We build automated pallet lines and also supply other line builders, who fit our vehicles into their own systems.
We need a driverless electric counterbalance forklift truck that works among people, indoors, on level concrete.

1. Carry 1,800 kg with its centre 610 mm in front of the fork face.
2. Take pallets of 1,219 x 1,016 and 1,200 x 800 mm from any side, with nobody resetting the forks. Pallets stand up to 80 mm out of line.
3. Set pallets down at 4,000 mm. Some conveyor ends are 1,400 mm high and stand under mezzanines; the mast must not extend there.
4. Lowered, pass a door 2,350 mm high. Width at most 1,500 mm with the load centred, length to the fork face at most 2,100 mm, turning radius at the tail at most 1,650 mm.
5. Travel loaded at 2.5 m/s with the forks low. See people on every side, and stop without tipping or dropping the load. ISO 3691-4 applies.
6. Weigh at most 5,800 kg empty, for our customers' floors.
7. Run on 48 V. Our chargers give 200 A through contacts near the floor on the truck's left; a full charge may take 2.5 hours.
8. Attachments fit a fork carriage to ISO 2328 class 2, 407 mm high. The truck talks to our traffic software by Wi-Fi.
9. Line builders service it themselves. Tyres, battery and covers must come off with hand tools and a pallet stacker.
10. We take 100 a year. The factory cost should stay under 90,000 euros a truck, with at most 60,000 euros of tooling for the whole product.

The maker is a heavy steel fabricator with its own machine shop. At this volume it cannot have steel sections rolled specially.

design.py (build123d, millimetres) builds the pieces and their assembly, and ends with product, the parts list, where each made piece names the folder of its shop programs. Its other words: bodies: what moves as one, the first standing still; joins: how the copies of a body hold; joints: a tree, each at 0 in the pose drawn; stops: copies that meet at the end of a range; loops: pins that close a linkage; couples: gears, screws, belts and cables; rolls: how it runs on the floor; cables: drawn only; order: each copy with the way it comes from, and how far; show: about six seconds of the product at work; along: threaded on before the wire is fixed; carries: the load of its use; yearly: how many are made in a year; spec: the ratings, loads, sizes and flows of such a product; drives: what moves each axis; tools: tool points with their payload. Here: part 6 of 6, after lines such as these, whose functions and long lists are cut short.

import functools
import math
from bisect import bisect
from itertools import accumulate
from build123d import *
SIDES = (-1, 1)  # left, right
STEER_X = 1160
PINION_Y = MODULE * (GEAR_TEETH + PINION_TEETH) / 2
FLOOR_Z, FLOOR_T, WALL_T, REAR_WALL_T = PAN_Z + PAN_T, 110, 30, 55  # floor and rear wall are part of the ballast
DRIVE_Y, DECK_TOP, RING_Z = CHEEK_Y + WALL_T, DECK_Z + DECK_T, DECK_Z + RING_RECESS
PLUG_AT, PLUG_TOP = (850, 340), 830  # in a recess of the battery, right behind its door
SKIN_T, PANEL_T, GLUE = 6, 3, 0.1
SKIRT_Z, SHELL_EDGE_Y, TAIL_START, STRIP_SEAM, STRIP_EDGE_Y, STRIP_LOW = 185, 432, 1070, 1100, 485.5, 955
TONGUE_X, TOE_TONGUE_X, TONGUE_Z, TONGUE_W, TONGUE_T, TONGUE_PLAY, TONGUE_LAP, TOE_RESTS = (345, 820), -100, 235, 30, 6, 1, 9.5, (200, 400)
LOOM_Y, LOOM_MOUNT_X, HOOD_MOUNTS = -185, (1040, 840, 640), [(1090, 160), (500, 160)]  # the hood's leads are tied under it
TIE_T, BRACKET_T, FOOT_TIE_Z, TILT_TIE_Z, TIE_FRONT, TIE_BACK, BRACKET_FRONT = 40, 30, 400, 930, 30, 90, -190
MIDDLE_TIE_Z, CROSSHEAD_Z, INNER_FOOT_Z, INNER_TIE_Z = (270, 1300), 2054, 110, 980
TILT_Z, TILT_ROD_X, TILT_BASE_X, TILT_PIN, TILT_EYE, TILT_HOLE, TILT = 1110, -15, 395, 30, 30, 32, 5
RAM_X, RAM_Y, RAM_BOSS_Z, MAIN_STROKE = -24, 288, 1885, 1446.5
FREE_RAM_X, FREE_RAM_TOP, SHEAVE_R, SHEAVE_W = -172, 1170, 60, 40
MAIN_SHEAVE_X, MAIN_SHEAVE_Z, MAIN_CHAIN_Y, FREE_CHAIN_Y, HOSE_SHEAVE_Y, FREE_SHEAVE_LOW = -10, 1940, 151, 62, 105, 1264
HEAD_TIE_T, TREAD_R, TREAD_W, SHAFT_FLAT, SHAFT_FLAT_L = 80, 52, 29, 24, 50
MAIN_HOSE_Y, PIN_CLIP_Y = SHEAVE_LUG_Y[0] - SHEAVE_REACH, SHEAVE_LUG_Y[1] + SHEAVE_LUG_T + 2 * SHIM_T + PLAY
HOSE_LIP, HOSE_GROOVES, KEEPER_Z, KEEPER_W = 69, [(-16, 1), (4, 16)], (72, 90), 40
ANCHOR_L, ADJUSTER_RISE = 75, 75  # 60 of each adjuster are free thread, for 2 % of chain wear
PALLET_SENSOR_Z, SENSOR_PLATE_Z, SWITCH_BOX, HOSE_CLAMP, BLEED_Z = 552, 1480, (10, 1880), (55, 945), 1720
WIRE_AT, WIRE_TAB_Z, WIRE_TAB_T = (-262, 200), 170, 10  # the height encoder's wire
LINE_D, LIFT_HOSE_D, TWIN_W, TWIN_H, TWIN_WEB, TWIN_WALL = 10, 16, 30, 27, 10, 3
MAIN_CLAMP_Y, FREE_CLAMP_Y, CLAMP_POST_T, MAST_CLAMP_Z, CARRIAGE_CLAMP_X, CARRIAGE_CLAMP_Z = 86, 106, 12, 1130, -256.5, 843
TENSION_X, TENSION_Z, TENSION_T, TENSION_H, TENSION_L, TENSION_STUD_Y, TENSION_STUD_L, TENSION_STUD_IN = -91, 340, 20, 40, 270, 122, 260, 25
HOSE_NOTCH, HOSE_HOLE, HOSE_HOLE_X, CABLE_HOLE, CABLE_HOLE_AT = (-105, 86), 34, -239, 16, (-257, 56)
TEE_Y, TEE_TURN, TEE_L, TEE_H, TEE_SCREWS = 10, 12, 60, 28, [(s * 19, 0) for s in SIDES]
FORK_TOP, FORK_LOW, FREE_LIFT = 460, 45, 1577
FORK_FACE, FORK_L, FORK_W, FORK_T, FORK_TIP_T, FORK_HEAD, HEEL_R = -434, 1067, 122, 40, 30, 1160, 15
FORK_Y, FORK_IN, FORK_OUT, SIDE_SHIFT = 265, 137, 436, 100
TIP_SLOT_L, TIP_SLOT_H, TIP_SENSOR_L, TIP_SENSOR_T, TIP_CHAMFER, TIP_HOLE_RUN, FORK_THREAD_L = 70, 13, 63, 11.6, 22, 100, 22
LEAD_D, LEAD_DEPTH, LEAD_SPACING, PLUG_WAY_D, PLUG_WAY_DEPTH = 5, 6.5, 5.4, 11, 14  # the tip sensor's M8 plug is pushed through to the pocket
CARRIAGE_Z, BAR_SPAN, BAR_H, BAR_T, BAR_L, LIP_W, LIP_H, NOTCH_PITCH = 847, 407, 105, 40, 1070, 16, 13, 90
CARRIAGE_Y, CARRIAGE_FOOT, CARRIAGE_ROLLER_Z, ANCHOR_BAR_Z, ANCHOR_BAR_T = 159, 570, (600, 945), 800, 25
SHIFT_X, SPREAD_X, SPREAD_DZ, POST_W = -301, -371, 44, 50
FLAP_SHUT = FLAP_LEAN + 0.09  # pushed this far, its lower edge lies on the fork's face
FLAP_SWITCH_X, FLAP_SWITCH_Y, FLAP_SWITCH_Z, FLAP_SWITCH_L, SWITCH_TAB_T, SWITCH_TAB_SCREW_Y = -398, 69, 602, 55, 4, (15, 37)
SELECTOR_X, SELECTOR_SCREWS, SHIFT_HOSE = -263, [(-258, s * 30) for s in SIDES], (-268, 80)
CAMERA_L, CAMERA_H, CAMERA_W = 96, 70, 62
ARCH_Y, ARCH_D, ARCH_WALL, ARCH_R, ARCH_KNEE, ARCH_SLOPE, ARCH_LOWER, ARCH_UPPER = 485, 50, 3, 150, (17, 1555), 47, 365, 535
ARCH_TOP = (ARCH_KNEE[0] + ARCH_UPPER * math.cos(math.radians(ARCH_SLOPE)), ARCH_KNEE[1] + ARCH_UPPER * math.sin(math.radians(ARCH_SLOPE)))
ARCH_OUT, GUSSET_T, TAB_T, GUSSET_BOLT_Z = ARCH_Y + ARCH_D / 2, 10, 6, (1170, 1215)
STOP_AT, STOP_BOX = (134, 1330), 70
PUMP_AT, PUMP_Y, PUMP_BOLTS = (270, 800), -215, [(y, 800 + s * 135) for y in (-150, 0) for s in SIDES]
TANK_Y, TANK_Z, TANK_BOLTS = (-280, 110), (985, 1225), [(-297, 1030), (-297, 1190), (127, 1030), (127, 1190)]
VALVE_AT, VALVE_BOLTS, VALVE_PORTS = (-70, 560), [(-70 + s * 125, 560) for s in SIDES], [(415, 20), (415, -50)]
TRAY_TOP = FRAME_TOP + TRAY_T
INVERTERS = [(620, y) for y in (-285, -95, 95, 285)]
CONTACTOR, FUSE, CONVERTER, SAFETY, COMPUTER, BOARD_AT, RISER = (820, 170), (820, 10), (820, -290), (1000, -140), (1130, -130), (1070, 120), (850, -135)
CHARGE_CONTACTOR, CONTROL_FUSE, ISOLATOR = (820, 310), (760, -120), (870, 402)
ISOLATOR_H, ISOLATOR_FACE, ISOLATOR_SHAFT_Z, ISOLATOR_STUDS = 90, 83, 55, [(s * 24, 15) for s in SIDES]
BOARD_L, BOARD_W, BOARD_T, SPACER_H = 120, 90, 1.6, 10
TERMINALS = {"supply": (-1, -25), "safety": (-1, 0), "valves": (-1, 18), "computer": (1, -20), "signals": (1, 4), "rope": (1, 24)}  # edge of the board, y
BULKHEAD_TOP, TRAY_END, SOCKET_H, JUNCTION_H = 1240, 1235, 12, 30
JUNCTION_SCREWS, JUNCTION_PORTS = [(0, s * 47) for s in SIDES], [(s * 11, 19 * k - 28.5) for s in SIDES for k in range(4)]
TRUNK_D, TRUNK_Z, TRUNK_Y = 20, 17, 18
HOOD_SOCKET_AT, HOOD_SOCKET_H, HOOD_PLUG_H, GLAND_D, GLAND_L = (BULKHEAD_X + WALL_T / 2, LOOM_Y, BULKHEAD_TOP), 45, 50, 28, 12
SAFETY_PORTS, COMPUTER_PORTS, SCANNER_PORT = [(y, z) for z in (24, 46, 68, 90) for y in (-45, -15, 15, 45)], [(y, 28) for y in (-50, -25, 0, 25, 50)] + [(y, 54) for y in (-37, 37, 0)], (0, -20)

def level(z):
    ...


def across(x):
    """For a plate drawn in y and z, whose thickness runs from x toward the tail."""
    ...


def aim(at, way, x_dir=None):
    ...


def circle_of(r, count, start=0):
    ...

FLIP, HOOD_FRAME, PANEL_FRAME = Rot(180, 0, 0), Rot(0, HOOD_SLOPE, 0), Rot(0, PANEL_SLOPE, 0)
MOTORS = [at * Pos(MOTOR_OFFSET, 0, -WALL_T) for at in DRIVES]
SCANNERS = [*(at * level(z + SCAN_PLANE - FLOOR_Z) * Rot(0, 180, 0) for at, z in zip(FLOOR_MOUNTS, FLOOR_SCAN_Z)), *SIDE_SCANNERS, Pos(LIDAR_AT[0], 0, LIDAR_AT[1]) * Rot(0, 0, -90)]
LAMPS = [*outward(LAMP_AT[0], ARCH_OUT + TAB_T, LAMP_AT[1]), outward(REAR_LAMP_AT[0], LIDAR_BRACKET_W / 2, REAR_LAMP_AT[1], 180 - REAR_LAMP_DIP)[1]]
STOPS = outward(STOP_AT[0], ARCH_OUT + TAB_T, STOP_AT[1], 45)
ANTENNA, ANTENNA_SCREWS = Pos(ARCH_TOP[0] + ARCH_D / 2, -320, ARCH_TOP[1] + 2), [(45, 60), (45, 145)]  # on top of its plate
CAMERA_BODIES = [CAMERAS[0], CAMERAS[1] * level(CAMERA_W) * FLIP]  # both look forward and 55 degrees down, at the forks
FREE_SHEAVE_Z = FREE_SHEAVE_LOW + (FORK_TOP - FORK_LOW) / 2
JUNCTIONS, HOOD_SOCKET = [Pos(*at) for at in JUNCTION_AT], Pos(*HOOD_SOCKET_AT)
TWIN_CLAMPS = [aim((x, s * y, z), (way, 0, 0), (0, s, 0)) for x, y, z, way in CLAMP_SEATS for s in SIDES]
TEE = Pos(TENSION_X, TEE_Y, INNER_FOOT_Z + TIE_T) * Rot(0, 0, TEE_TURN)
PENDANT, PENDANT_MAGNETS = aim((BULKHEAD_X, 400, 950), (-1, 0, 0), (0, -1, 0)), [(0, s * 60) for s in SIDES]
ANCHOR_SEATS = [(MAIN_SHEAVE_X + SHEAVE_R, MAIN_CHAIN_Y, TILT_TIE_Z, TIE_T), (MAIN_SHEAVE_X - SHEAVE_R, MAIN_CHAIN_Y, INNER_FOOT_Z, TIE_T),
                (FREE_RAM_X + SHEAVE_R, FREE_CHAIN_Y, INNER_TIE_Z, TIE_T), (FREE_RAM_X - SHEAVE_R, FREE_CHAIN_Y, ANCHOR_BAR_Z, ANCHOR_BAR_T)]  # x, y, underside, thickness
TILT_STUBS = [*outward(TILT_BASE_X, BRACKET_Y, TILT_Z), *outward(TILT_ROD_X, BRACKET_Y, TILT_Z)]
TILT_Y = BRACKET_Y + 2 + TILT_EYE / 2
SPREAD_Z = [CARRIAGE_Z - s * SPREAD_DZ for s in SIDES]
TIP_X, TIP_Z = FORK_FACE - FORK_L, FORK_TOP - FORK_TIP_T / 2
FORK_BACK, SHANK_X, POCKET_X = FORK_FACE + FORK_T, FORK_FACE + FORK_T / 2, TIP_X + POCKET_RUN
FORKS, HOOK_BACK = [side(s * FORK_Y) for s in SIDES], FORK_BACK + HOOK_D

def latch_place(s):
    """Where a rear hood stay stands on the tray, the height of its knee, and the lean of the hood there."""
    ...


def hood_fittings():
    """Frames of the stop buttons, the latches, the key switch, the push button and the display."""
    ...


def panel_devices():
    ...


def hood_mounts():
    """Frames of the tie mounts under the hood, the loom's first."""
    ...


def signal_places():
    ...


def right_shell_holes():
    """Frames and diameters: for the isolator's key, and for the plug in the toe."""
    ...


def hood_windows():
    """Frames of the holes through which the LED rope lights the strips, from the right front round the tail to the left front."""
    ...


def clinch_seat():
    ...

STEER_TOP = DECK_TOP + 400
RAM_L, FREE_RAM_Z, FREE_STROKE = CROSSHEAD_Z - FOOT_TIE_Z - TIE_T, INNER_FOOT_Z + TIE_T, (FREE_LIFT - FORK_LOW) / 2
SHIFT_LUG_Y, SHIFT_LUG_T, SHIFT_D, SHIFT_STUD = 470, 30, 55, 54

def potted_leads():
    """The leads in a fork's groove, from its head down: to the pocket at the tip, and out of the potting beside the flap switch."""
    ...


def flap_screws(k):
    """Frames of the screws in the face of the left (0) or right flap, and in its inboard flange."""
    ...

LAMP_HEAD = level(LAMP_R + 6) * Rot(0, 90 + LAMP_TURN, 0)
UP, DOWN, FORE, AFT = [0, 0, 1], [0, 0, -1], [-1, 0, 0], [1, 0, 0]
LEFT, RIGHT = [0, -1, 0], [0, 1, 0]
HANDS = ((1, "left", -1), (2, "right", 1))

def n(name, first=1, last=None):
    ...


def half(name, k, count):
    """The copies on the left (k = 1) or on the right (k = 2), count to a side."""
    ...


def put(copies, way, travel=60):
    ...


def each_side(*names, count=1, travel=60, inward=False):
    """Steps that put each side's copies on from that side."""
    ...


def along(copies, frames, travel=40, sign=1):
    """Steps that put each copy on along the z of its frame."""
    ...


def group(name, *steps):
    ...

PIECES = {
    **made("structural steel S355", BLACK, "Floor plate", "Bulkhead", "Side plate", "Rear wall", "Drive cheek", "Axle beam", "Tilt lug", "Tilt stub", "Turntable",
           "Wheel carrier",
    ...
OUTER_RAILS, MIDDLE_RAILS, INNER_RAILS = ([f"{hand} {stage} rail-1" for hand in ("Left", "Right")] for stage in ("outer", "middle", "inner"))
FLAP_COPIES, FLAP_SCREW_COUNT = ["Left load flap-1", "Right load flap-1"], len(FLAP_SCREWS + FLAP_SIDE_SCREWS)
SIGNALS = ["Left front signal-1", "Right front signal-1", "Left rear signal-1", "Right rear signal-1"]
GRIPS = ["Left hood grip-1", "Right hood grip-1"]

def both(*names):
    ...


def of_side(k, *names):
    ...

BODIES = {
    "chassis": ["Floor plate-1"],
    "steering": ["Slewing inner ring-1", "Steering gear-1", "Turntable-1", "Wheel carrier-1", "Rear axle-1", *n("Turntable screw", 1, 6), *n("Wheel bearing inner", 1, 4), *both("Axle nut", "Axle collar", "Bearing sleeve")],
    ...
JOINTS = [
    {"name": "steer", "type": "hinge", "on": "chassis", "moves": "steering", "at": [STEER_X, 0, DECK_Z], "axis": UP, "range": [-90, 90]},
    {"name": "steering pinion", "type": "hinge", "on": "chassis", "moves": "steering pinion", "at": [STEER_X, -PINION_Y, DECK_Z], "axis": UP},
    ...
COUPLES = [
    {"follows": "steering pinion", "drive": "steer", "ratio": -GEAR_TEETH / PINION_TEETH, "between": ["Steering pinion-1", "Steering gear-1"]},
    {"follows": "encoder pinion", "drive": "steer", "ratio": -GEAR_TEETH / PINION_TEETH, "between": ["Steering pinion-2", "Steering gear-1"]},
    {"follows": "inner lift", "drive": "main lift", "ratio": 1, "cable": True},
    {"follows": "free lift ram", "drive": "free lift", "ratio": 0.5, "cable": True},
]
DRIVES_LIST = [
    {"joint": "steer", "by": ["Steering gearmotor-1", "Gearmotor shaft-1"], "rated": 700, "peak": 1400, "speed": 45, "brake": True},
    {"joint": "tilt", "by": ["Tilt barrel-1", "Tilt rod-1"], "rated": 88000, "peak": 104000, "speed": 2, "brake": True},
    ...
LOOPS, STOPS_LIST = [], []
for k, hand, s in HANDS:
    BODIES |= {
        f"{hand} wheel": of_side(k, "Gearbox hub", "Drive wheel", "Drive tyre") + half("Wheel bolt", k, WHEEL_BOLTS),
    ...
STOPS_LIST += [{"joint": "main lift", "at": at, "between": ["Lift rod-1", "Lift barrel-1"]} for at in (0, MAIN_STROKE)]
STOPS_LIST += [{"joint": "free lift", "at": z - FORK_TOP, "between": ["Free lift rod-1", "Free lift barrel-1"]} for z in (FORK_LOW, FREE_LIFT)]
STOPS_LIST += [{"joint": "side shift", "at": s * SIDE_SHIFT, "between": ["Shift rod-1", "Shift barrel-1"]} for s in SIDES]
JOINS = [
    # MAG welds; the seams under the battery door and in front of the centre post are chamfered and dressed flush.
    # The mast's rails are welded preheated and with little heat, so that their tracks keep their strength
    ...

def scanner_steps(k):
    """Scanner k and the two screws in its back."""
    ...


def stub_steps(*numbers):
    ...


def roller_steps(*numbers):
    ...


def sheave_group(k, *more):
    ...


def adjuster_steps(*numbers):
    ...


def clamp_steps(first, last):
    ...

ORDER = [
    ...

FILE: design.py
    group("mast", {"put": ["Mast foot tie-1"]}, put(OUTER_RAILS, FORE, 150), put(both("Mast support"), DOWN), *each_side("Tilt bracket"), put(["Tilt tie-1"], AFT), *each_side("Mast head plate"),
          put(["Mast head tube-1"], AFT, 120), *along(n("Tilt stub", 3, 4), TILT_STUBS[2:]), *stub_steps(1, 2), *each_side("Pallet sensor bracket"), put(["Tilt sensor plate-1"], LEFT), put(["Wire tab-1"], FORE),
          put(["Tyre bar-1"], RIGHT), put(both("Mast clamp post"), UP), *clamp_steps(1, 2), *roller_steps(1, 2),
          put(["@middle stage"], DOWN, 2050), put(["@inner stage"], DOWN, 2050), put(["@carriage"], UP, 1600), put(["@free lift sheaves"], UP, 750),
          put(["Sheave keeper-1"], UP, 700), put(["Sheave shaft bolt-1"], UP, 150),
          *({"put": [f"Carriage stop-{k}"], "path": [[0, -s * 90, 0], [-250, 0, 0]]} for k, _, s in HANDS), put(n("Carriage stop screw", 1, 4), UP, 110),
          *(step for k, _, s in HANDS for step in (
              sheave_group(k, *(put([c], [0, a * s, 0], 20) for rings in (half("Sheave collar", k, 3), half("Sheave shim", k, 5)) for c, a in zip(rings[1:], SIDES))),
              put([f"@sheave {k}"], AFT, 300), sheave_group(k + 2),
              group(f"sheave pin {k}", {"put": [f"Sheave pin-{k}"]}, *(put([c], [0, s, 0], 140) for c in (f"@sheave {k + 2}", half("Sheave collar", k, 3)[0], half("Sheave shim", k, 5)[0]))),
              {"put": [f"@sheave pin {k}"], "path": [[0, -s * 96, 0], [300, 0, 0]]},
              *({"put": [c], "path": [[0, s * 10, 0], [300, 0, 0]]} for c in (*half("Sheave shim", k, 5)[3:], f"Shaft circlip-{k}")))),
          put(n("Sheave pin screw", 1, 4), DOWN, 30), put(["Network box-1"], UP), put(half("Junction box screw", 3, 2), UP),
          *adjuster_steps(1, 2), put(both("Anchor nut"), DOWN), put(of_side(1, "Lift barrel", "Lift rod"), UP, 1700), put(of_side(2, "Lift barrel", "Lift rod"), UP, 1700), *each_side("Lift barrel screw", "Bleed screw"),
          put(["Lift crosshead-1"], UP), put(n("Crosshead bolt", 1, 6), UP, 70), put(["Wire eye-1"], UP, 20),
          *each_side("Light bar", "Light bar lens"), *each_side("Light bar screw", count=4), put(of_side(1, "Pallet sensor", "Pallet sensor plug"), FORE, 150),
          put(of_side(2, "Pallet sensor", "Pallet sensor plug"), FORE, 150), *each_side("Pallet sensor screw", count=2),
          put(of_side(1, "Tilt sensor", "Mast switch box", "Hose clamp"), LEFT), put([*both("Tilt sensor screw"), "Switch box screw-1", "Hose clamp screw-1"], LEFT), put(both("Half shell"), DOWN)),
    {"put": ["@mast"], "path": [[0, 0, 45], [-800, 0, 0]]},
    *({"put": [c], "path": [[0, 0, -60], [70, 0, 0], [0, -s * 100, 0], [0, 0, -200]]} for k, _, s in HANDS for c in (f"Half shell-{k + 2}", f"Support cap-{k}")), put(n("Support cap screw", 1, 4), DOWN, 180),
    *each_side("Tilt barrel", "Tilt rod", travel=200),
    *(put([f"{name}-{k + 2}", f"{name}-{k + 4}"], [0, s, 0]) for name in ("End washer", "End washer bolt") for k, _, s in HANDS),
    # Shift frame, forks, backrest
    group("shift frame", {"put": ["Lower fork bar-1"]}, put(["Shift lug-1", "Centre post-1"], UP), put(["Upper fork bar-1"], UP), put(n("Shift hook", 1, 4), AFT),
          put(n("Slide shoe", 1, 2), DOWN, 30), put(n("Slide shoe", 3, 4), UP, 30), put(n("Grease nipple", 1, 2), UP), put(n("Grease nipple", 3, 4), DOWN),
          *each_side("Spread barrel", "Spread rod", travel=900, inward=True), *(put([c], [0, s, 0], 80) for k, _, s in HANDS for c in (f"Rod washer-{2 * k - 1}", f"Rod sleeve-{k}"))),
    put(["@shift frame"], LEFT, 1100), put(["Shift rod nut-1"], LEFT),
    *(step for k, hand, s in HANDS for step in (
        group(f"{hand} flap switch", {"put": [f"Switch tab-{k}"]}, put([f"Flap switch-{k}"], FORE), put([f"Switch nut-{2 * k - 1}"], FORE), put([f"Switch nut-{2 * k}"], AFT)),
        group(f"{hand} fork", {"put": [f"Fork-{k}"]}, put(of_side(k, "Upper fork hook", "Lower fork hook", "Fork lug"), AFT), {"put": [f"Lead potting-{k}"], "in_place": "poured"},
              put([f"@{hand} flap switch"], AFT), put(half("Switch tab screw", k, 2), AFT)),
        put([f"@{hand} fork"], [0, s, 0], 400), put([f"Rod washer-{2 * k}"], [0, s, 0], 30), put([f"Rod nut-{k}"], [0, s, 0], 30))),
    put(both("Fork tip sensor"), FORE, 80), put(n("Fork tip screw", 1, 4), UP),
    put(FLAP_COPIES, FORE, 100), *along(n("Flap screw", 1, 2 * FLAP_SCREW_COUNT), flap_screws(0) + flap_screws(1), 20),
    put(["Flap pivot-1", "Flap pivot-3"], LEFT, 40), put(["Flap pivot-2", "Flap pivot-4"], RIGHT, 40),
    *each_side("Strut barrel", "Strut rod"), *each_side("Strut top pivot", "Strut foot pivot"),
    *({"put": [f"Strut foot nut-{k}"], "path": [[0, -s * 8.5, 0], [0, 0, -60]]} for k, _, s in HANDS),
    group("backrest", {"put": ["Backrest frame-1"]}, put(["Backrest bar-1"], FORE, 80), put([*n("Backrest slat", 1, 4), "Backrest plate-1"], FORE, 80),
          put(["Network box-2"], AFT), put(half("Junction box screw", 4, 2), UP), *each_side("Cable tie mount", count=3)),
    put(["@backrest"], FORE, 1200), *each_side("Backrest bolt", count=2),
    *(step for k, hand, s in HANDS for step in (
        group(f"{hand} camera", {"put": [f"Camera bracket-{k}"]}, put([f"Camera-{k}"], [0, s, 0]), put(half("Camera screw", k, 2), [0, -s, 0])),
        put([f"@{hand} camera"], [0, s, 0]), put(half("Camera bracket screw", k, 3), [0, s, 0]))),
    # Sensor arch
    group("arch", {"put": ["Arch tube-1"]}, *each_side("Arch gusset", inward=True), *each_side("Scanner hanger", "Stop box tab"), put(both("Scanner shelf"), DOWN), put(["Arch cover-1"], FORE),
          put(["Lidar bracket-1", "Antenna plate-1"], AFT), put(["Antenna-1"], UP), put(both("Antenna screw"), DOWN), *scanner_steps(6),
          *(step for k, hand, s in HANDS for step in (
              group(f"{hand} scanner", {"put": [f"Scanner visor-{k}"]}, *scanner_steps(k + 3),
                    group(f"{hand} yoke", {"put": [f"Scanner yoke-{k}"]}, put(half("Yoke nut", k, 2), DOWN, 10)), put([f"@{hand} yoke"], UP, 100),
                    *(put(half("Yoke screw", 2 * k - 1 + i, 2), [s * a, 0, 0]) for i, a in enumerate(SIDES))),
              put([f"@{hand} scanner"], [0, s, 0], 200))),
          put(n("Yoke bolt", 1, 4), UP), *each_side("Warning lamp", "Lamp lens"), put(of_side(3, "Warning lamp", "Lamp lens"), RIGHT), *each_side("Lamp screw", count=2), put(n("Lamp screw", 5, 6), RIGHT),
          *each_side("Stop box", "Stop box lid", "Box stop button"), *each_side("Stop box screw", count=2, inward=True)),
    put(["@arch"], [0.5, 0, 0.866], 1000), *each_side("Arch bolt", count=2),
    # Battery, through its door
    put(["Battery-1"], RIGHT, 1100), *({"put": [f"Battery bolt-{k}"], "path": [[-60, 0, 0], [0, s * 300, 0]]} for k, _, s in HANDS),
    put(["Battery door-1"], RIGHT, 300), put(n("Door bolt", 1, 4), RIGHT),
    # Shell
    group("tail", {"put": ["Tail shell-1"]}, *each_side("Tail stay", inward=True), put(["Skirt tongue-6"], FORE)), {"put": ["@tail"], "path": [[0, 0, TONGUE_LAP + 1], [400, 0, 0]]}, put(n("Stay screw", 5, 6), UP),
    *(step for k, hand, s in HANDS for step in (
        group(f"{hand} shell", {"put": [f"{hand.title()} shell-1"]}, put([f"Shell stay-{k}", f"Shell stay-{k + 2}", *(f"Skirt tongue-{i}" for i in ((1, 3), (2, 4, 5))[k - 1])], [0, -s, 0])),
        {"put": [f"@{hand} shell"], "path": [[0, 0, TONGUE_LAP + 1], [0, s * 300, 0]]})),
    put(n("Stay screw", 1, 4), UP), *along(["Toe plug-1"], [right_shell_holes()[1][0]]),
    *(step for k, hand, s in HANDS for step in (
        group(f"{hand} hood stay", {"put": [f"Rear hood stay-{k}"]}, *along([f"Clinch nut-{k}"], [latch_place(s)[0] * clinch_seat()], 10)), put([f"@{hand} hood stay"], UP, 300))),
    put(n("Stay screw", 7, 8), UP), *along(both("Hood buffer"), hood_fittings()[2:4]),
    group("hood", {"put": ["Hood-1"]}, put(["Left light strip-1", "Left front signal-1"], LEFT), put(["Right light strip-1", "Right front signal-1"], RIGHT),
          put(["Tail light strip-1", "Display panel-1", *SIGNALS[2:], *GRIPS], [0.6, 0, 0.8]), put(["Front hood stay-1"], DOWN),
          *along(n("Signal LED", 1, 4), signal_places(), sign=-1), *along(n("Panel gasket", 1, 5), panel_devices()),
          *along([*both("Hood stop button"), "Key switch-1", "Push button-1", "Display-1"], panel_devices()), *along(n("Panel nut", 1, 5), panel_devices(), sign=-1),
          *along(n("Cable tie mount", 7, 11), hood_mounts())),
    {"put": ["@hood"], "path": [[0, 0, 80], [1300, 0, 0]]}, {"put": ["Hood plug-1"], "path": [[0, 0, 25], [-260, 0, 0], [0, 0, 900]]},
    {"put": both("Hood stay screw"), "path": [[-245, 0, 0], [0, 0, 900]]}, *along(both("Hood screw"), hood_fittings()[2:4]),
]


def lead(d, finish, *way):
    """A cable or hose along straight runs with round corners. A fourth number is a corner's radius; a name is the body that holds the points after it."""
    stations, body = [], "chassis"
    for item in way:
        if isinstance(item, str):
            body = item
        else:
            stations.append((body, Vector(*list(item)[:3]), (list(item)[3:] or [4 * d])[0]))
    legs = [b[1] - a[1] for a, b in zip(stations, stations[1:])]
    room = [leg.length * (0.5 if 0 < k < len(legs) - 1 else 0.97) for k, leg in enumerate(legs)]
    through = [(*stations[0][:2], legs[0])]
    for k, (body, p, r) in enumerate(stations[1:-1]):
        reach = min(r * math.tan(math.radians(legs[k].get_angle(legs[k + 1]) / 2)), room[k], room[k + 1])
        for s, leg in zip(SIDES, legs[k:]):
            q = p + leg.normalized() * s * reach
            if (q - through[-1][1]).length > 2:
                through.append((body, q, leg))
    through.append((*stations[-1][:2], legs[-1]))
    return {"d": d, "finish": finish, "through": [[body, [round(v, 1) for v in p], [round(v, 3) for v in leg.normalized()]] for body, p, leg in through]}


def plug(at, run=30):
    """The way out of a socket, along the z of its frame."""
    return [at.position, (at * level(run)).position]


def into(at, run=30):
    return plug(at, run)[::-1]


def port(box, k):
    return JUNCTIONS[box] * Pos(*JUNCTION_PORTS[k], JUNCTION_H + SOCKET_H)


def trunk(box, end=0):
    """A junction box's trunk, or the one that comes into (-1) or goes out of (1) a network box."""
    return JUNCTIONS[box] * aim((22 + abs(end) * SOCKET_H, end * TRUNK_Y, TRUNK_Z), AFT)


def on_tray(unit_at, x, y, z):
    return Pos(unit_at[0] + x, unit_at[1] + y, TRAY_TOP + z + SOCKET_H)


def safety_port(k):
    return aim((SAFETY[0] - 45 - SOCKET_H, SAFETY[1] + SAFETY_PORTS[k][0], TRAY_TOP + SAFETY_PORTS[k][1]), FORE)


def computer_port(k):
    return aim((COMPUTER[0] + 60 + SOCKET_H, COMPUTER[1] + COMPUTER_PORTS[k][0], TRAY_TOP + COMPUTER_PORTS[k][1]), AFT)


def terminal(name, dy=0):
    edge, y = TERMINALS[name]
    return aim((BOARD_AT[0] + edge * (BOARD_L / 2 - 3), BOARD_AT[1] + y + dy, TRAY_TOP + SPACER_H + BOARD_T + 5), (edge, 0, 0))


def scanner_port(k):
    return SCANNERS[k] * Pos(*SCANNER_PORT, -SOCKET_H) * FLIP


def jumper(d, finish, a, b, rise=None):
    """From one upright terminal to another."""
    top = max(a.position.Z, b.position.Z) + (rise or 4 * d)
    return lead(d, finish, a.position, (a.position.X, a.position.Y, top), (b.position.X, b.position.Y, top), b.position)


def over(body, x, z, y, r):
    """From the back of a sheave to its front."""
    return [body, *((x + u, y, z + v, r) for u, v in circle_of(r / math.cos(math.pi / 8), 8, 22.5)[:4])]


def groove_y(middle, k):
    """The middle of a hose sheave's wide (0) or narrow (1) groove."""
    return middle + math.copysign(1, middle) * sum(HOSE_GROOVES[k]) / 2


def in_clamp(seat, s, k, d=LINE_D, z=None):
    """The inboard (0) or outboard (1) bore of the clamp on side s; with z, the point plumb over or under it."""
    p = (TWIN_CLAMPS[2 * seat + (s > 0)] * Pos(SIDES[k] * (TWIN_WEB + d) / 2, 0, TWIN_H / 2)).position
    return p.X, p.Y, z or p.Z

def up_mast(s, k, d=LINE_D):
    """From the outer mast's clamp over a hose sheave of the middle stage, and down to the tension bar."""
    return [in_clamp(0, s, k, d, MAST_CLAMP_Z + TWIN_W), *over("middle stage", MAIN_SHEAVE_X, MAIN_SHEAVE_Z, groove_y(s * MAIN_HOSE_Y, k), TREAD_R + d / 2),
            "inner stage", in_clamp(1, s, k, d, TENSION_Z + TWIN_W)]


def to_carriage(s, k):
    """From the tension bar over a hose sheave of the free lift, and down to the carriage's clamp."""
    return [in_clamp(2, s, k, z=TENSION_Z + TWIN_W), *over("free lift ram", FREE_RAM_X, FREE_SHEAVE_Z, groove_y(s * HOSE_SHEAVE_Y, k), TREAD_R + LINE_D / 2),
            "carriage", (*in_clamp(3, s, k, z=CARRIAGE_CLAMP_Z + TWIN_W), LINE_BEND)]


def on_barrel(angle):
    """A port in the base of the free lift's barrel."""
    return Pos(FREE_RAM_X, 0, FREE_RAM_Z + 55) * Rot(0, 0, angle) * across(45)


def on_fork(k, way):
    return [(*(FORKS[k - 1] * Pos(*p[:3])).position, *p[3:]) for p in way]


def bundled(k, way, lean):
    """Strand k of a loom of ten; lean is the way along x in which its upper strands lie where it stands upright."""
    u, v = [(u, v) for v, row in ((-5, (-6, 0, 6)), (0, (-9, -3, 3, 9)), (5, (-6, 0, 6))) for u in row][k]
    return [Vector(p) + Vector(lean * v, u, v * (0 < i < len(way) - 1 or lean > 0)) for i, p in enumerate(way)]


def to_hood_plug(k, tied):
    """Under the hood, over the given number of the loom's mounts, to the plug."""
    top = (HOOD_SOCKET * level(HOOD_SOCKET_H + HOOD_PLUG_H + GLAND_L)).position
    return bundled(k, [*((at * level(7)).position for at in hood_mounts()[:tied]), top + Vector(0, 0, 85), top], -1)


def from_hood_socket(k):
    """Down behind the bulkhead, and along the tray between inverters 1 and 2."""
    x, y, z = (HOOD_SOCKET * Pos(WALL_T / 2 + GLAND_L, 0, HOOD_SOCKET_H / 2)).position
    way = bundled(k, [(x, y, z), (x + 35, y, z), (x + 35, y, TRAY_TOP + 20), (790, y, TRAY_TOP + 20)], 1)
    return [Vector(x, way[0].Y, way[0].Z), *way[1:]]


def shift_loop(y, top):
    """A standing loop from the carriage to the shift frame, with slack for the whole side shift."""
    return ["carriage", (-264, y, 1090), (-264, y, top), "shift frame", (-325, y, top)]


def up_arch(s, gap):
    """Tied along the inner side of a leg of the arch, from its foot to its knee."""
    y = s * (ARCH_Y - 18 - gap)
    return [(330, s * 420, 1320), (200, s * 438, 1375), (150, y, 1455), (ARCH_KNEE[0] + 52, y, ARCH_KNEE[1], ARCH_R)]


# Electrics. Rails:
#   48 V, 600 A: battery plug > main fuse > isolator > contactor 1 > inverter 2, back from its minus stud; 150 mm2 cable. The drives take 510 A with all
#     at their rating, and the computer holds their sum to 600 A. 70 mm2 links go on to the other inverters (145 A at most). The chassis carries no current.
#   Charging: charge plate > contactor 2 > isolator > main fuse > battery. The plate is dead unless the truck stands at its charger.
#   24 V, 25 A: isolator > control fuse > converter, which the key switch turns on > lamp board, whose four fuses feed safety controller, computer, valves and lamps.
# Inverter 1: left traction motor. 2: pump motor. 3: steering motor. 4: right traction motor. Pump: 3 x 70 mm2 (250 A, 350 A peak). Traction: 3 x 35 mm2
#   (120 A, 350 A for 10 s). Steering: 3 x 4 mm2 (25 A, 60 A peak). Each inverter is fused to suit, and has a signal cable for its motor's encoder,
#   thermistor and 24 V brake; a CAN and safe-torque-off bus joins them to the safety controller.
# Safety controller, two channels: the four stop buttons and the pendant's, the three floor scanners, the steering encoder and the arch's trunks come in,
#   by the inverters' bus the speed of both traction motors, and by a safe protocol over the computer's switch the fork height, the mast's tilt and the pull of each chain.
#   It refuses an overload, stops the lowering when a chain goes slack, and holds the truck to these limits, loaded or empty:
#     forks up to 500, mast upright or back      3 m/s with the forks trailing, 2 m/s with them leading, 1 m/s2
#     forks up to 500, mast forward              0.3 m/s, 0.5 m/s2
#     forks from 500 to the full free lift       0.3 m/s, 0.5 m/s2, 2 degrees of forward tilt
#     above the free lift                        0.1 m/s, 0.2 m/s2, 1 degree of forward tilt
#   In a curve it lowers the speed by the steering angle, to a centrifugal 1 m/s2 at the middle of the truck.
#   A scanner or a stop button gives a safe stop 1: the motors brake on a watched ramp, 1.4 m/s2 in the first row and at the row's own rate in the others, and
#   the fields are sized for that. At rest it removes torque, lets the brakes close and drops the contactors. It shuts the valve block at once; the drivers
#   there get their CAN through the same lead. Only a loss of power or a missed ramp closes the brakes at speed (0.17 g). With the rated load the rear
#   wheels lift at 0.21, 0.18, 0.13 and 0.06 g in the four rows: from 3 m/s they stay down, and from the creep speeds they hop by 10 at most.
# Computer: display, push button, the battery's CAN and interlock, the lidar's Ethernet, the Wi-Fi antenna, and the mast trunk (Ethernet, CAN, 24 V).
# Junction boxes 1 and 2: side scanners, stop boxes, warning lamps and white strips of the arch.
# Network boxes: ports 0 and 3 are Ethernet, the others CAN and I/O. The carriage cable is the hybrid trunk from box 1 to box 2.
#   Box 1: 0 and 3 pallet sensors, 1 tilt sensor, 2 switch box, 4 and 6 light bars, 7 the main chains' load pins.
#   Trunk tee, on the inner stage: CAN and 24 V for the free lift's position sensor and its chains' load pins.
#   Box 2: 0 and 3 cameras, 1 and 2 fork tip sensors, 4 height encoder, 5 and 6 flap switches, 7 selector valve, whose CAN lead runs on to the
#   position sensors of the shift and spread cylinders.
# Hood plug, 21 of 25 poles: two stop buttons (8), display (4), push button (2), key switch (2), signals (3), LED rope (2). Pulled, it frees the hood and reads as a stop.
# Lamp board: low-side drivers for the LED rope behind the light strips and the left and right signals, switched by the computer.
# The hoses that run over sheaves are thermoplastic mast hose, 21 MPa, with a least bend radius of 50; the carriage cable has a strain member.
RED, DARK, ORANGE, TEAL, WHITE, STEEL = "#b01818 rubber", "black rubber", "#e06a10 rubber", "#1b9a9a rubber", "white plastic", "zinc steel"
LINE_BEND, LANE_Y, WAY_Z = 55, 410, 1100
LOAD_PIN_Z = [z + t + ADJUSTER_RISE + 30 for _, _, z, t in ANCHOR_SEATS[::2]]
ROPE_START = (hood_windows()[-1] * level(-SKIN_T - 7)).position - Vector(25, -8, 0)
GUARDED = [(240, -250, 450), (190, -320, 500, 100), "outer mast", (60, -373, 530, 100), (-25, -373, 700, 300), (27, -373, 880, 100)]
PLUS, MINUS = ([on_tray(at, 55, s * 35, 66) for at in INVERTERS] for s in (1, -1))
SIGNAL, BUS_IN, BUS_OUT = ([on_tray(at, 0, y, 66) for at in INVERTERS] for y in (0, -40, 40))
ISOLATOR_IN, ISOLATOR_OUT = (on_tray(ISOLATOR, x, y, ISOLATOR_H) for x, y in ISOLATOR_STUDS)
FUSE_IN, FUSE_OUT = (on_tray(FUSE, 0, s * 24, 36) for s in SIDES)
MAIN_IN, MAIN_OUT, CHARGE_OUT, CHARGE_IN = (on_tray(at, 0, s * 18, 90) for at in (CONTACTOR, CHARGE_CONTACTOR) for s in SIDES)
CONTROL_OUT, CONTROL_IN = (on_tray(CONTROL_FUSE, 0, s * 24, 36) for s in SIDES)


def from_battery(finish, x, end):
    p = end.position
    return lead(21, finish, (x, PLUG_AT[1], PLUG_TOP), (x, PLUG_AT[1], 965), (x, RISER[1], 965), (x, RISER[1], 1230), (p.X, p.Y, 1230), p)


def phases(k, d, top, way, ends):
    """Three single cores side by side, from the phase studs of inverter k."""
    studs, steps = zip(*((on_tray(INVERTERS[k], -55, 40 * i, 66).position, Vector(0.75, 0.75, 1) * i * d) for i in (-1, 0, 1)))
    return [lead(d, ORANGE, p, (p.X, p.Y, top + step.Z), *(Vector(q) + step for q in way), end) for p, step, end in zip(studs, steps, ends)]


def motor_studs(k):
    return [(MOTORS[k] * Pos(125, SIDES[k] * -24 * i, -105)).position for i in (-1, 0, 1)]


def from_charger(finish, x, end):
    p = end.position
    return lead(14, finish, (x, -522, SKIRT_Z - 2), (x, -510, 1110), (x, -430, 1250), (p.X, p.Y, 1250), p)


CABLES = [
    # 48 V
    from_battery(RED, RISER[0] + 12, FUSE_IN), from_battery(DARK, RISER[0] - 12, MINUS[1]), from_charger(RED, 685, CHARGE_IN), from_charger(DARK, 655, MINUS[0]),
    jumper(21, RED, FUSE_OUT, ISOLATOR_IN, 135), jumper(21, RED, ISOLATOR_OUT, MAIN_IN, 105), jumper(21, RED, MAIN_OUT, PLUS[1], 80), jumper(14, RED, CHARGE_OUT, MAIN_IN, 56),
    *(jumper(14, finish, a, b, rise) for finish, studs, rise in ((RED, PLUS, 56), (DARK, MINUS, 80)) for a, b in zip(studs, studs[1:])),
    jumper(8, RED, MAIN_IN, CONTROL_IN, 35), jumper(5, RED, CONTROL_OUT, on_tray(CONVERTER, -35, 25, 55), 30), jumper(5, DARK, MINUS[0], on_tray(CONVERTER, -35, -25, 55), 45),
    # Motors
    *phases(0, 11, 1270, [(600, 180, 1270), (570, 220, 1160), (395, 220, 1160), (395, 220, 460), (400, -193, 460), (385, -193, 343)], motor_studs(0)),
    *phases(3, 11, 1290, [(660, 130, 1290), (590, 255, 1155), (392, 255, 1155), (392, 255, 480), (385, 193, 343)], motor_studs(1)),
    *phases(1, 14, 1240, [(540, 150, 1240), (520, 187, 1155), (365, 187, 1155), (365, 187, 955), (365, 0, 955), (270, 0, 955)], [(PUMP_AT[0], 24 * i, PUMP_AT[1] + 110) for i in (-1, 0, 1)]),
    lead(12, ORANGE, on_tray(INVERTERS[2], -55, 0, 66).position, (565, 95, 1260), (1100, -100, 1260), (1222, -170, 1190), (1222, -170, 940), (STEER_X, -170, 900), (STEER_X, -170, STEER_TOP)),
    lead(7, DARK, SIGNAL[0].position, (620, -285, 1290), (620, 235, 1290), (560, 235, 1190), (420, 235, 1190), (420, 235, 410), (250, -20, 410), (190, -20, 330), (175, -20, 267), (175, -49, 267)),
    lead(7, DARK, SIGNAL[3].position, (620, 285, 1260), (500, 275, 1260), (500, 275, 1180), (420, 275, 1180), (420, 275, 420), (250, 20, 420), (190, 20, 330), (175, 20, 267), (175, 49, 267)),
    lead(7, DARK, SIGNAL[1].position, (620, -95, 1205), (520, 172, 1205), (490, 175, 1125), (400, 175, 1125), (400, 160, 950), (300, -60, 950), (300, -80, PUMP_AT[1] + 106)),
    lead(7, DARK, SIGNAL[2].position, (620, 95, 1240), (1100, -130, 1240), (1218, -192, 1185), (1218, -192, 930), (STEER_X, -192, 890), (STEER_X, -192, STEER_TOP)),
    # 24 V, safety and buses
    lead(8, DARK, on_tray(CONVERTER, 35, 0, 55).position, (855, -290, 1180), (905, -200, 1180), (905, 95, 1110), *into(terminal("supply"), 50)),
    lead(6, DARK, *plug(terminal("safety"), 50), (925, 60, 1100), *into(safety_port(3))),
    lead(6, DARK, *plug(terminal("computer"), 90), (1235, 0, 1100), *into(computer_port(4))),
    lead(6, TEAL, *plug(safety_port(7)), (915, -40, 1125), (1235, -30, 1125), *into(computer_port(3), 45)),
    lead(5, DARK, *plug(safety_port(11), 45), (895, 170, 1100), (CONTACTOR[0] + 32 + SOCKET_H, CONTACTOR[1], TRAY_TOP + 40)),
    lead(5, DARK, *plug(safety_port(15), 35), (908, CHARGE_CONTACTOR[1], 1100), (CHARGE_CONTACTOR[0] + 32 + SOCKET_H, CHARGE_CONTACTOR[1], TRAY_TOP + 40)),
    lead(6, TEAL, *plug(safety_port(8), 45), (760, -185, 1200), (620, -325, 1200), BUS_IN[0].position), *(jumper(6, TEAL, a, b) for a, b in zip(BUS_OUT, BUS_IN[1:])),
    lead(6, DARK, *plug(safety_port(10), 35), (905, 0, 1200), (1120, 180, 1200), (1220, PINION_Y, 1190), (1220, PINION_Y, 680), (STEER_X, PINION_Y, 620), (STEER_X, PINION_Y, DECK_TOP + 100)),
    lead(7, DARK, *plug(scanner_port(0), 38), (100, -570, 317), (500, -520, 317), (500, -514, WAY_Z + 40), (520, -LANE_Y, WAY_Z + 40), (905, -LANE_Y, WAY_Z), *into(safety_port(0), 40)),
    *(lead(7, DARK, *plug(scanner_port(k), 60), (1270, s * 450, WAY_Z - 30), (1240, s * 310, WAY_Z + 30), (905, s * 310, WAY_Z + 30), (900, s * 60 - 130, WAY_Z + 75), *into(safety_port(k + 3), 55)) for k, _, s in HANDS),
    lead(6, DARK, *plug(safety_port(2), 60), (760, 0, 1215), (600, 290, 1215), (490, 288, 1215), (490, 288, 1115), (415, 288, 1115), (415, 288, 790), (415, 400, 790), (PENDANT * Pos(0, -100, 25)).position),
    lead(10, DARK, *plug(safety_port(6), 50), (760, 20, 1250), (530, 200, 1250), (500, 200, 1100), (415, 200, 1100), (415, 200, 690), (*VALVE_PORTS[0], 690), (*VALVE_PORTS[0], VALVE_AT[1] + 55 + SOCKET_H)),
    lead(6, DARK, *plug(terminal("valves"), 95), (760, 110, 1215), (530, 222, 1215), (500, 222, 1095), (428, 222, 1095), (428, 222, 672), (*VALVE_PORTS[1], 672), (*VALVE_PORTS[1], VALVE_AT[1] + 55 + SOCKET_H)),
    lead(7, TEAL, (PLUG_AT[0], PLUG_AT[1] - 24, PLUG_TOP), (PLUG_AT[0], PLUG_AT[1] - 24, 935), (RISER[0], RISER[1] + 22, 935), (RISER[0], RISER[1] + 22, 1195), (1260, -93, 1195), *into(computer_port(6), 58)),
    # Hood: all its leads end in its plug
    *(lead(d, DARK, *plug(at * level(-z) * FLIP, 25), *way, *to_hood_plug(k, len(LOOM_MOUNT_X))) for k, d, at, z, way in (
        (0, 5, panel_devices()[0], 21, [(1090, -260, 1335)]), (3, 4, signal_places()[2], 20, [(1080, -400, 1285), (1065, -260, 1350)]),
        (1, 5, panel_devices()[2], 26, [(1105, LOOM_Y, 1325)]), (4, 5, panel_devices()[4], 21, [(1190, -150, 1295), (1130, LOOM_Y - 3, 1335)]),
        (2, 5, panel_devices()[3], 26, [(1085, -20, 1305), (1080, LOOM_Y + 20, 1345)]),
        *((k, d, at, z, [*way, (hood_mounts()[3] * Pos(0, y, 7)).position, (1090 - y, LOOM_Y + 30, 1355)])
          for k, d, at, z, way, y in ((5, 5, panel_devices()[1], 21, [], -3), (6, 4, signal_places()[3], 20, [(1080, 400, 1285)], 3))))),
    lead(4, DARK, *plug(signal_places()[0] * level(-20) * FLIP, 20), (450, -300, 1450), *to_hood_plug(8, 0)),
    lead(4, DARK, *plug(signal_places()[1] * level(-20) * FLIP, 20), (hood_mounts()[4] * level(7)).position, *to_hood_plug(9, 0)),
    lead(5, DARK, ROPE_START, (300, -440, 1360), (340, -400, 1470), (400, -250, 1470), *to_hood_plug(7, 0)),
    lead(8, WHITE, ROPE_START, *((at * level(-SKIN_T - 7)).position for at in hood_windows()[::-1])),
    # From the hood's socket: stop buttons, key switch, push button, display, signals and rope
    lead(5, DARK, *from_hood_socket(2), (870, LOOM_Y + 2, 1075), *into(safety_port(1), 40)),
    lead(5, DARK, *from_hood_socket(6), (870, LOOM_Y + 4, 1090), *into(safety_port(9), 30)),
    lead(5, DARK, *from_hood_socket(7), (815, -205, 1095), (815, -225, 1160), *into(on_tray(CONVERTER, 35, -40, 55), 35)),
    *(lead(d, DARK, *from_hood_socket(k), (x, y, 1090), (x, y, 1196), (940, y, 1196), (end.position.X + run, end.position.Y, 1184), *into(end, run)) for k, d, x, y, end, run in (
        (0, 5, 860, -213, computer_port(1), 16), (3, 5, 853, -205, computer_port(2), 16),
        (4, 4, 846, -197, terminal("signals", -3), 94), (5, 4, 838, -183, terminal("signals", 3), 94), (8, 5, 828, -166, terminal("rope"), 94))),
    # Mast trunk in its spiral guard, with slack at the tilt pivot
    lead(12, DARK, *plug(computer_port(0), 45), (1240, -180, 1200), (1000, 0, 1290), (520, 265, 1290), (490, 265, 1105), (365, 265, 1105), (365, 265, 470), (330, -120, 460), *GUARDED,
         (27, -373, 1065), (150, -320, 1065), *into(trunk(2, -1), 56)),
    lead(26, DARK, *GUARDED, (27, -373, 975)),
    lead(5, DARK, "outer mast", *plug(port(2, 7), 30), (62, -190, LOAD_PIN_Z[0]), (50, -MAIN_CHAIN_Y - 13, LOAD_PIN_Z[0])),
    lead(5, DARK, "outer mast", (50, 13 - MAIN_CHAIN_Y, LOAD_PIN_Z[0]), (50, -115, LOAD_PIN_Z[0]), (50, -115, 985), (50, 115, 985), (50, 115, LOAD_PIN_Z[0]), (50, MAIN_CHAIN_Y - 13, LOAD_PIN_Z[0])),
    lead(5, DARK, "inner stage", (-112, 13 - FREE_CHAIN_Y, LOAD_PIN_Z[1]), (-112, FREE_CHAIN_Y - 13, LOAD_PIN_Z[1])),
    lead(5, DARK, "inner stage", *plug(TEE * level(TEE_H + SOCKET_H), 15), on_barrel(TEE_TURN).position),
    lead(5, DARK, "inner stage", *plug(on_barrel(90), 18), (FREE_RAM_X, 63, 270), (FREE_RAM_X, 48, 330), (FREE_RAM_X, 48, 1050), (-150, 95, LOAD_PIN_Z[1]), (-112, 95, LOAD_PIN_Z[1]),
         (-112, FREE_CHAIN_Y + 13, LOAD_PIN_Z[1])),
    # The height encoder's wire is 180 to 4,610 long
    lead(1.5, STEEL, "carriage", (*WIRE_AT, CARRIAGE_Z - 68), "outer mast", (*WIRE_AT, WIRE_TAB_Z + WIRE_TAB_T + 24)),
    lead(5, DARK, "carriage", (-270, 215, CARRIAGE_Z + 54), (-270, 215, 1080), (-264, -30, 1080), *shift_loop(-30, 1330)[2:], *into(port(3, 4), 40)),
    lead(5, DARK, "outer mast", *plug(port(2, 1), 200), (-5, -348, 1300), (-5, -348, SENSOR_PLATE_Z - 25)),
    lead(5, DARK, "outer mast", *plug(port(2, 2), 230), (30, -340, 1270), (-52, -340, 1320), (-52, -336, 1680), (5, -340, 1700), (5, -340, SWITCH_BOX[1] - 122)),
    # Carriage cable, free lift hose and the two attachment lines. Under the tension bar they cross to the other side, which gives them room to bend
    lead(LINE_D, TEAL, "outer mast", *plug(trunk(2, 1), 40), (134, in_clamp(0, -1, 1)[1], 1000), in_clamp(0, -1, 1, z=1000), *up_mast(-1, 1),
         in_clamp(1, -1, 1, z=FREE_RAM_Z + TEE_H / 2), (TEE * Pos(0, -TEE_L / 2 - SOCKET_H, TEE_H / 2)).position),
    lead(LINE_D, TEAL, "inner stage", (TEE * Pos(0, TEE_L / 2 + SOCKET_H, TEE_H / 2)).position, in_clamp(2, 1, 1, z=FREE_RAM_Z + TEE_H / 2), *to_carriage(1, 1),
         in_clamp(3, 1, 1, z=ANCHOR_BAR_Z - 28), (*CABLE_HOLE_AT, ANCHOR_BAR_Z - 28), (*CABLE_HOLE_AT, 1000), *shift_loop(CABLE_HOLE_AT[1], 1330), *into(trunk(3, 1), 32)),
    lead(LIFT_HOSE_D, DARK, (380, -60, VALVE_AT[1] - 55), (380, -60, 385), (230, -73, 385), "outer mast", (112, -73, 520), (80, -73, 640), (80, -73, 840), (103, -73, 910),
         (103, -73, 985), in_clamp(0, -1, 0, LIFT_HOSE_D, 1070), *up_mast(-1, 0, LIFT_HOSE_D), in_clamp(1, -1, 0, LIFT_HOSE_D, FREE_RAM_Z + 55), on_barrel(-35).position),
    *(lead(LINE_D, finish, *way) for x, dy, k in ((71, -5, 0), (85, 5, 1)) for fitting in [in_clamp(0, 1, k, z=MAST_CLAMP_Z - 40)] for finish, *way in (
        (DARK, (385 - 4 * dy, -150, VALVE_AT[1] - 55), (385 - 4 * dy, -150, 420), (200 + dy, -265, 420), (160 + dy, -300, 490), "outer mast", (x, -373, 490), (x, -373, 570)),
        (STEEL, "outer mast", (x, -373, 570), (x, -373, 1025), (x + 52, -300, 1035), (x + 52, fitting[1], 1035), (*fitting[:2], 1035), fitting),
        (DARK, "outer mast", fitting, *up_mast(1, k), *((*in_clamp(seat, s, k, z=255 - 20 * k), LINE_BEND + 20 * k) for seat, s in ((1, 1), (2, -1))), *to_carriage(-1, k),
         (*in_clamp(3, -1, k, z=758 - 12 * k), LINE_BEND), (SELECTOR_X + 8, -42, 758 - 12 * k)))),
    *(lead(6, DARK, "carriage", (SHIFT_HOSE[0], s * 42, 782, 18), (SHIFT_HOSE[0], s * SHIFT_HOSE[1], 782, 18), (SHIFT_HOSE[0], s * SHIFT_HOSE[1], 905), (SHIFT_X, s * 105, 905), (SHIFT_X, s * 105, CARRIAGE_Z + SHIFT_D / 2))
      for s in SIDES),
    lead(4, DARK, "carriage", (-264, 0, 905), (SHIFT_X, 0, 905), (SHIFT_X, 0, CARRIAGE_Z + SHIFT_D / 2)),
    lead(5, DARK, "carriage", (SELECTOR_X, 0, ANCHOR_BAR_Z), *shift_loop(0, 1360)[1:], *into(port(3, 7), 60)),
    # Pump circuit: suction, pressure, return
    lead(25, DARK, (300, 90, TANK_Z[0]), (290, 100, 930), (PUMP_AT[0], 135, PUMP_AT[1] + 45)),
    lead(18, DARK, (PUMP_AT[0], 135, PUMP_AT[1] - 45), (PUMP_AT[0], 135, 675), (375, -20, 675), (375, -20, VALVE_AT[1] + 55)),
    lead(18, DARK, (395, -150, VALVE_AT[1] + 55), (395, -250, 700), (395, -250, TANK_Z[0])),
]
for k, hand, s in HANDS:
    y, (tip_lead, switch_lead) = s * FORK_Y, potted_leads()
    lamp = LAMPS[k - 1] * LAMP_HEAD * level(30)
    arch_y, strip_foot = s * (ARCH_Y + 8), (ARCH_TOP[0] - 98, s * (ARCH_OUT + 3), ARCH_TOP[1] - 105)
    CABLES += [
        lead(16, "blackened steel", "outer mast", (MAIN_SHEAVE_X + SHEAVE_R, s * MAIN_CHAIN_Y, LOAD_PIN_Z[0] + 4), *over("middle stage", MAIN_SHEAVE_X, MAIN_SHEAVE_Z, s * MAIN_CHAIN_Y, SHEAVE_R),
             "inner stage", (MAIN_SHEAVE_X - SHEAVE_R, s * MAIN_CHAIN_Y, INNER_FOOT_Z + TIE_T + 34)),
        lead(16, "blackened steel", "inner stage", (FREE_RAM_X + SHEAVE_R, s * FREE_CHAIN_Y, LOAD_PIN_Z[1] + 4), *over("free lift ram", FREE_RAM_X, FREE_SHEAVE_Z, s * FREE_CHAIN_Y, SHEAVE_R),
             "carriage", (FREE_RAM_X - SHEAVE_R, s * FREE_CHAIN_Y, ANCHOR_BAR_Z + ANCHOR_BAR_T + 34)),
        # Hoses to the lift, tilt and spread cylinders
        lead(14, DARK, (400, s * 30 - 90, VALVE_AT[1] - 55), (400, s * 30 - 90, 410), (210, s * 200, 410), "outer mast", (130, s * RAM_Y, 490), (RAM_X + 30, s * RAM_Y, 490)),
        *(lead(11, DARK, (x, VALVE_AT[0] + s * 110, 595), (x, s * TILT_Y, 595), (x - 60, s * TILT_Y, 760), f"{hand} tilt barrel", (port_x, s * TILT_Y, 960), (port_x, s * TILT_Y, TILT_Z - 42))
          for x, port_x in ((365, 200), (390, 330))),
        # Two hoses and a sensor lead to each spread cylinder hang in a loop under the selector valve: 430 free, where the side shift asks for 220
        *(lead(d, DARK, "carriage", (x, 42, 755 + 6 * s), (x, 90 + 6 * s, 755 + 6 * s), (x, 90 + 6 * s, 575), "shift frame", (-295, -s * v, 575), (-295, -s * v, 778), (-342, -s * v, 778),
               (-342, -s * v, z), (-344, -s * 29, z), (SPREAD_X + 17, -s * (v + 36), z))
          for d, x, v, z in ((6, -278, 3.5, SPREAD_Z[k - 1] + 12), (6, -266, 10, SPREAD_Z[k - 1] + 5), (4, -254, 15.5, SPREAD_Z[k - 1] - 2))),
        # Mast
        lead(5, DARK, "outer mast", *plug(port(2, 4 if s < 0 else 6), 188), (75, s * 320, 1200), (0, s * 385, 1200), (BRACKET_FRONT - 2, s * 385, 1200)),
        lead(6, DARK, "outer mast", *plug(port(2, 0 if s < 0 else 3), 163), *[(85, -190, 1175), (85, 310, 1175)] * (s > 0),
             (30, s * 376, 1175), (-170, s * 376, 1175), (-170, s * 376, PALLET_SENSOR_Z + 58)),
        # Carriage
        lead(7, TEAL, "shift frame", *plug(port(3, 0 if s < 0 else 3), 30), (-350, s * 40, 1289), (-350, s * 60, 1196), (-405, s * 120, 1196), (-405, s * 400, 1196), (-325, s * 500, 1180),
             (-315, s * 565, 1190), (-265, s * 582, 1250), (-262, s * 582, 1340), *into(CAMERA_BODIES[k - 1] * aim((-CAMERA_L / 2 - SOCKET_H, 0, CAMERA_W / 2), FORE), 40)),
        # The leads to a fork hang in a loop from the middle of its travel: 300 free, where the spread asks for 160
        *(lead(LEAD_D, DARK, "shift frame", *plug(port(3, number), 22 + e), (e - 345, s * 25, 1281 + e), (e - 345, s * 60, 1200 - e), (e - 345, s * (FORK_IN + FORK_OUT) / 2, 1200 - e),
               (e - 300, s * 320, 1180 - e), (e - 300, s * 320, 1075 - e), f"{hand} fork", (e - 320, y - s * 30, 1075 - e), *on_fork(k, [(e - 335, *way[0][1:]), *way[1:]]))
          for number, e, way in ((k, 0, tip_lead),
                                 (k + 4, 6, [*switch_lead[:-1], (-320, *switch_lead[-1][1:]), *((x, FLAP_SWITCH_Z, FLAP_SWITCH_Y) for x in (-320, FLAP_SWITCH_X + FLAP_SWITCH_L))]))),
        lead(LEAD_D, DARK, f"{hand} fork", *on_fork(k, [tip_lead[-1], *((x, TIP_Z, FORK_W / 2 - PLUG_WAY_DEPTH) for x in (POCKET_X, TIP_X + TIP_SENSOR_L))])),
        # Arch
        lead(10, DARK, *plug(trunk(k - 1), 200), (880, s * 60 - 130, 1215), *into(safety_port(k + 11), 65)),
        lead(6, DARK, *plug(port(k - 1, 0), 35), (300, s * 400, 1320), (STOP_AT[0], s * 440, STOP_AT[1]), (STOPS[k - 1] * level(-SOCKET_H)).position),
        lead(7, DARK, *plug(port(k - 1, 1), 45), *up_arch(s, 5)[:3], (110, s * 420, 1520), *into(scanner_port(k + 2), 55)),
        lead(5, DARK, *plug(port(k - 1, 2), 55), *up_arch(s, 4), (285, s * 456, 1842), (330, s * 470, 1810), (325, s * 540, 1790), *into(lamp, 25)),
        lead(10, WHITE, (107, arch_y, 1415), (ARCH_KNEE[0] - 40, arch_y, ARCH_KNEE[1], ARCH_R + 28), (72, arch_y, 1657)),
        lead(4, DARK, *plug(port(k - 1, 3), 25), (250, s * 420, 1290), (150, s * 470, 1350), (122, arch_y, 1399), (107, arch_y, 1415)),
        lead(10, WHITE, strip_foot, (ARCH_TOP[0] + 19, s * (ARCH_OUT + 3), ARCH_TOP[1] + 20, ARCH_R + 12), (ARCH_TOP[0] + 19, s * 334, ARCH_TOP[1] + 20)),
        lead(4, DARK, *plug(port(k - 1, 5), 75), *up_arch(s, 20), (230, s * 450, 1800), (240, s * 480, 1855), (265, s * (ARCH_OUT + 3), 1845), strip_foot),
    ]
CABLES += [
    # The Wi-Fi antenna's coaxial lead
    lead(5, DARK, *plug(computer_port(7), 70), (1272, -215, 1227), (900, -370, 1302), (420, -385, 1347), (200, -420, 1383), *up_arch(-1, 26)[2:],
         (ARCH_TOP[0] + 70, -441, ARCH_TOP[1] + 17, 100), (ANTENNA * Pos(45, 40 - SOCKET_H, 15)).position),
    # The lidar's lead, with its spare length coiled at the foot of the arch
    lead(7, DARK, *plug(computer_port(5), 60), (1262, -215, 1215), (900, -370, 1290), (420, -385, 1335), (200, -405, 1385),
         *((110 + u, -408 - 2 * k, 1440 + v, 40) for k, (u, v) in enumerate(circle_of(45, 6, -60)[::-1] * 2)), *up_arch(-1, 13)[2:], (ARCH_TOP[0] + 32, -462, ARCH_TOP[1] - 8, 130), (ARCH_TOP[0] + 32, -75, ARCH_TOP[1] - 8), (470, -62, 1890), (480, 0, 1885), *into(scanner_port(5), 30)[1:]),
    lead(5, DARK, *plug(port(1, 4), 65), *up_arch(1, 13), (ARCH_TOP[0] + 32, 462, ARCH_TOP[1] - 8, 130), (ARCH_TOP[0] + 32, 140, ARCH_TOP[1] - 8), *into(LAMPS[2] * LAMP_HEAD * level(30), 25)),
]

product = {
    "name": "Automated guided counterbalance forklift, 1,800 kg",
    "yearly": 100,
    "pieces": PIECES,
    "bodies": BODIES,
    "joins": JOINS,
    "joints": JOINTS,
    "stops": STOPS_LIST,
    "loops": LOOPS,
    "couples": COUPLES,
    "drives": DRIVES_LIST,
    "tools": [{"on": f"Fork-{k}", "at": [FORK_FACE - 610, s * FORK_Y, FORK_TOP], "payload_kg": 900} for k, _, s in HANDS],
    "carries": [{"on": both("Fork"), "newtons": 17660}],
    "rolls": {"along": FORE, "wheels": [[f"{hand} {wheel}", f"{tyre}-{k}"] for k, hand, _ in HANDS for wheel, tyre in (("wheel", "Drive tyre"), ("rear wheel", "Rear tyre"))]},
    "cables": CABLES,
    "order": ORDER,
    "show": [
        {"move": {"free lift": -380, "left fork": 80, "right fork": 80, "side shift": 40}, "seconds": 1},
        {"move": {"roll": 700}, "seconds": 1},
        {"move": {"left flap": FLAP_SHUT, "right flap": FLAP_SHUT}, "seconds": 0.3},
        {"move": {"free lift": FREE_LIFT - FORK_TOP, "tilt": 3, "side shift": -40}, "seconds": 1.5},
        {"move": {"main lift": MAIN_STROKE, "tilt": 0}, "seconds": 1.5},
        {"move": {"main lift": 0, "side shift": 0}, "seconds": 1.2},
        {"move": {"free lift": 0, "roll": 0}, "seconds": 1.2},
        {"move": {"steer": 60}, "seconds": 0.8},
    ],
    "spec": {"grams": 5248000, "size": [2934, None, 2105], "volts": 48},
}
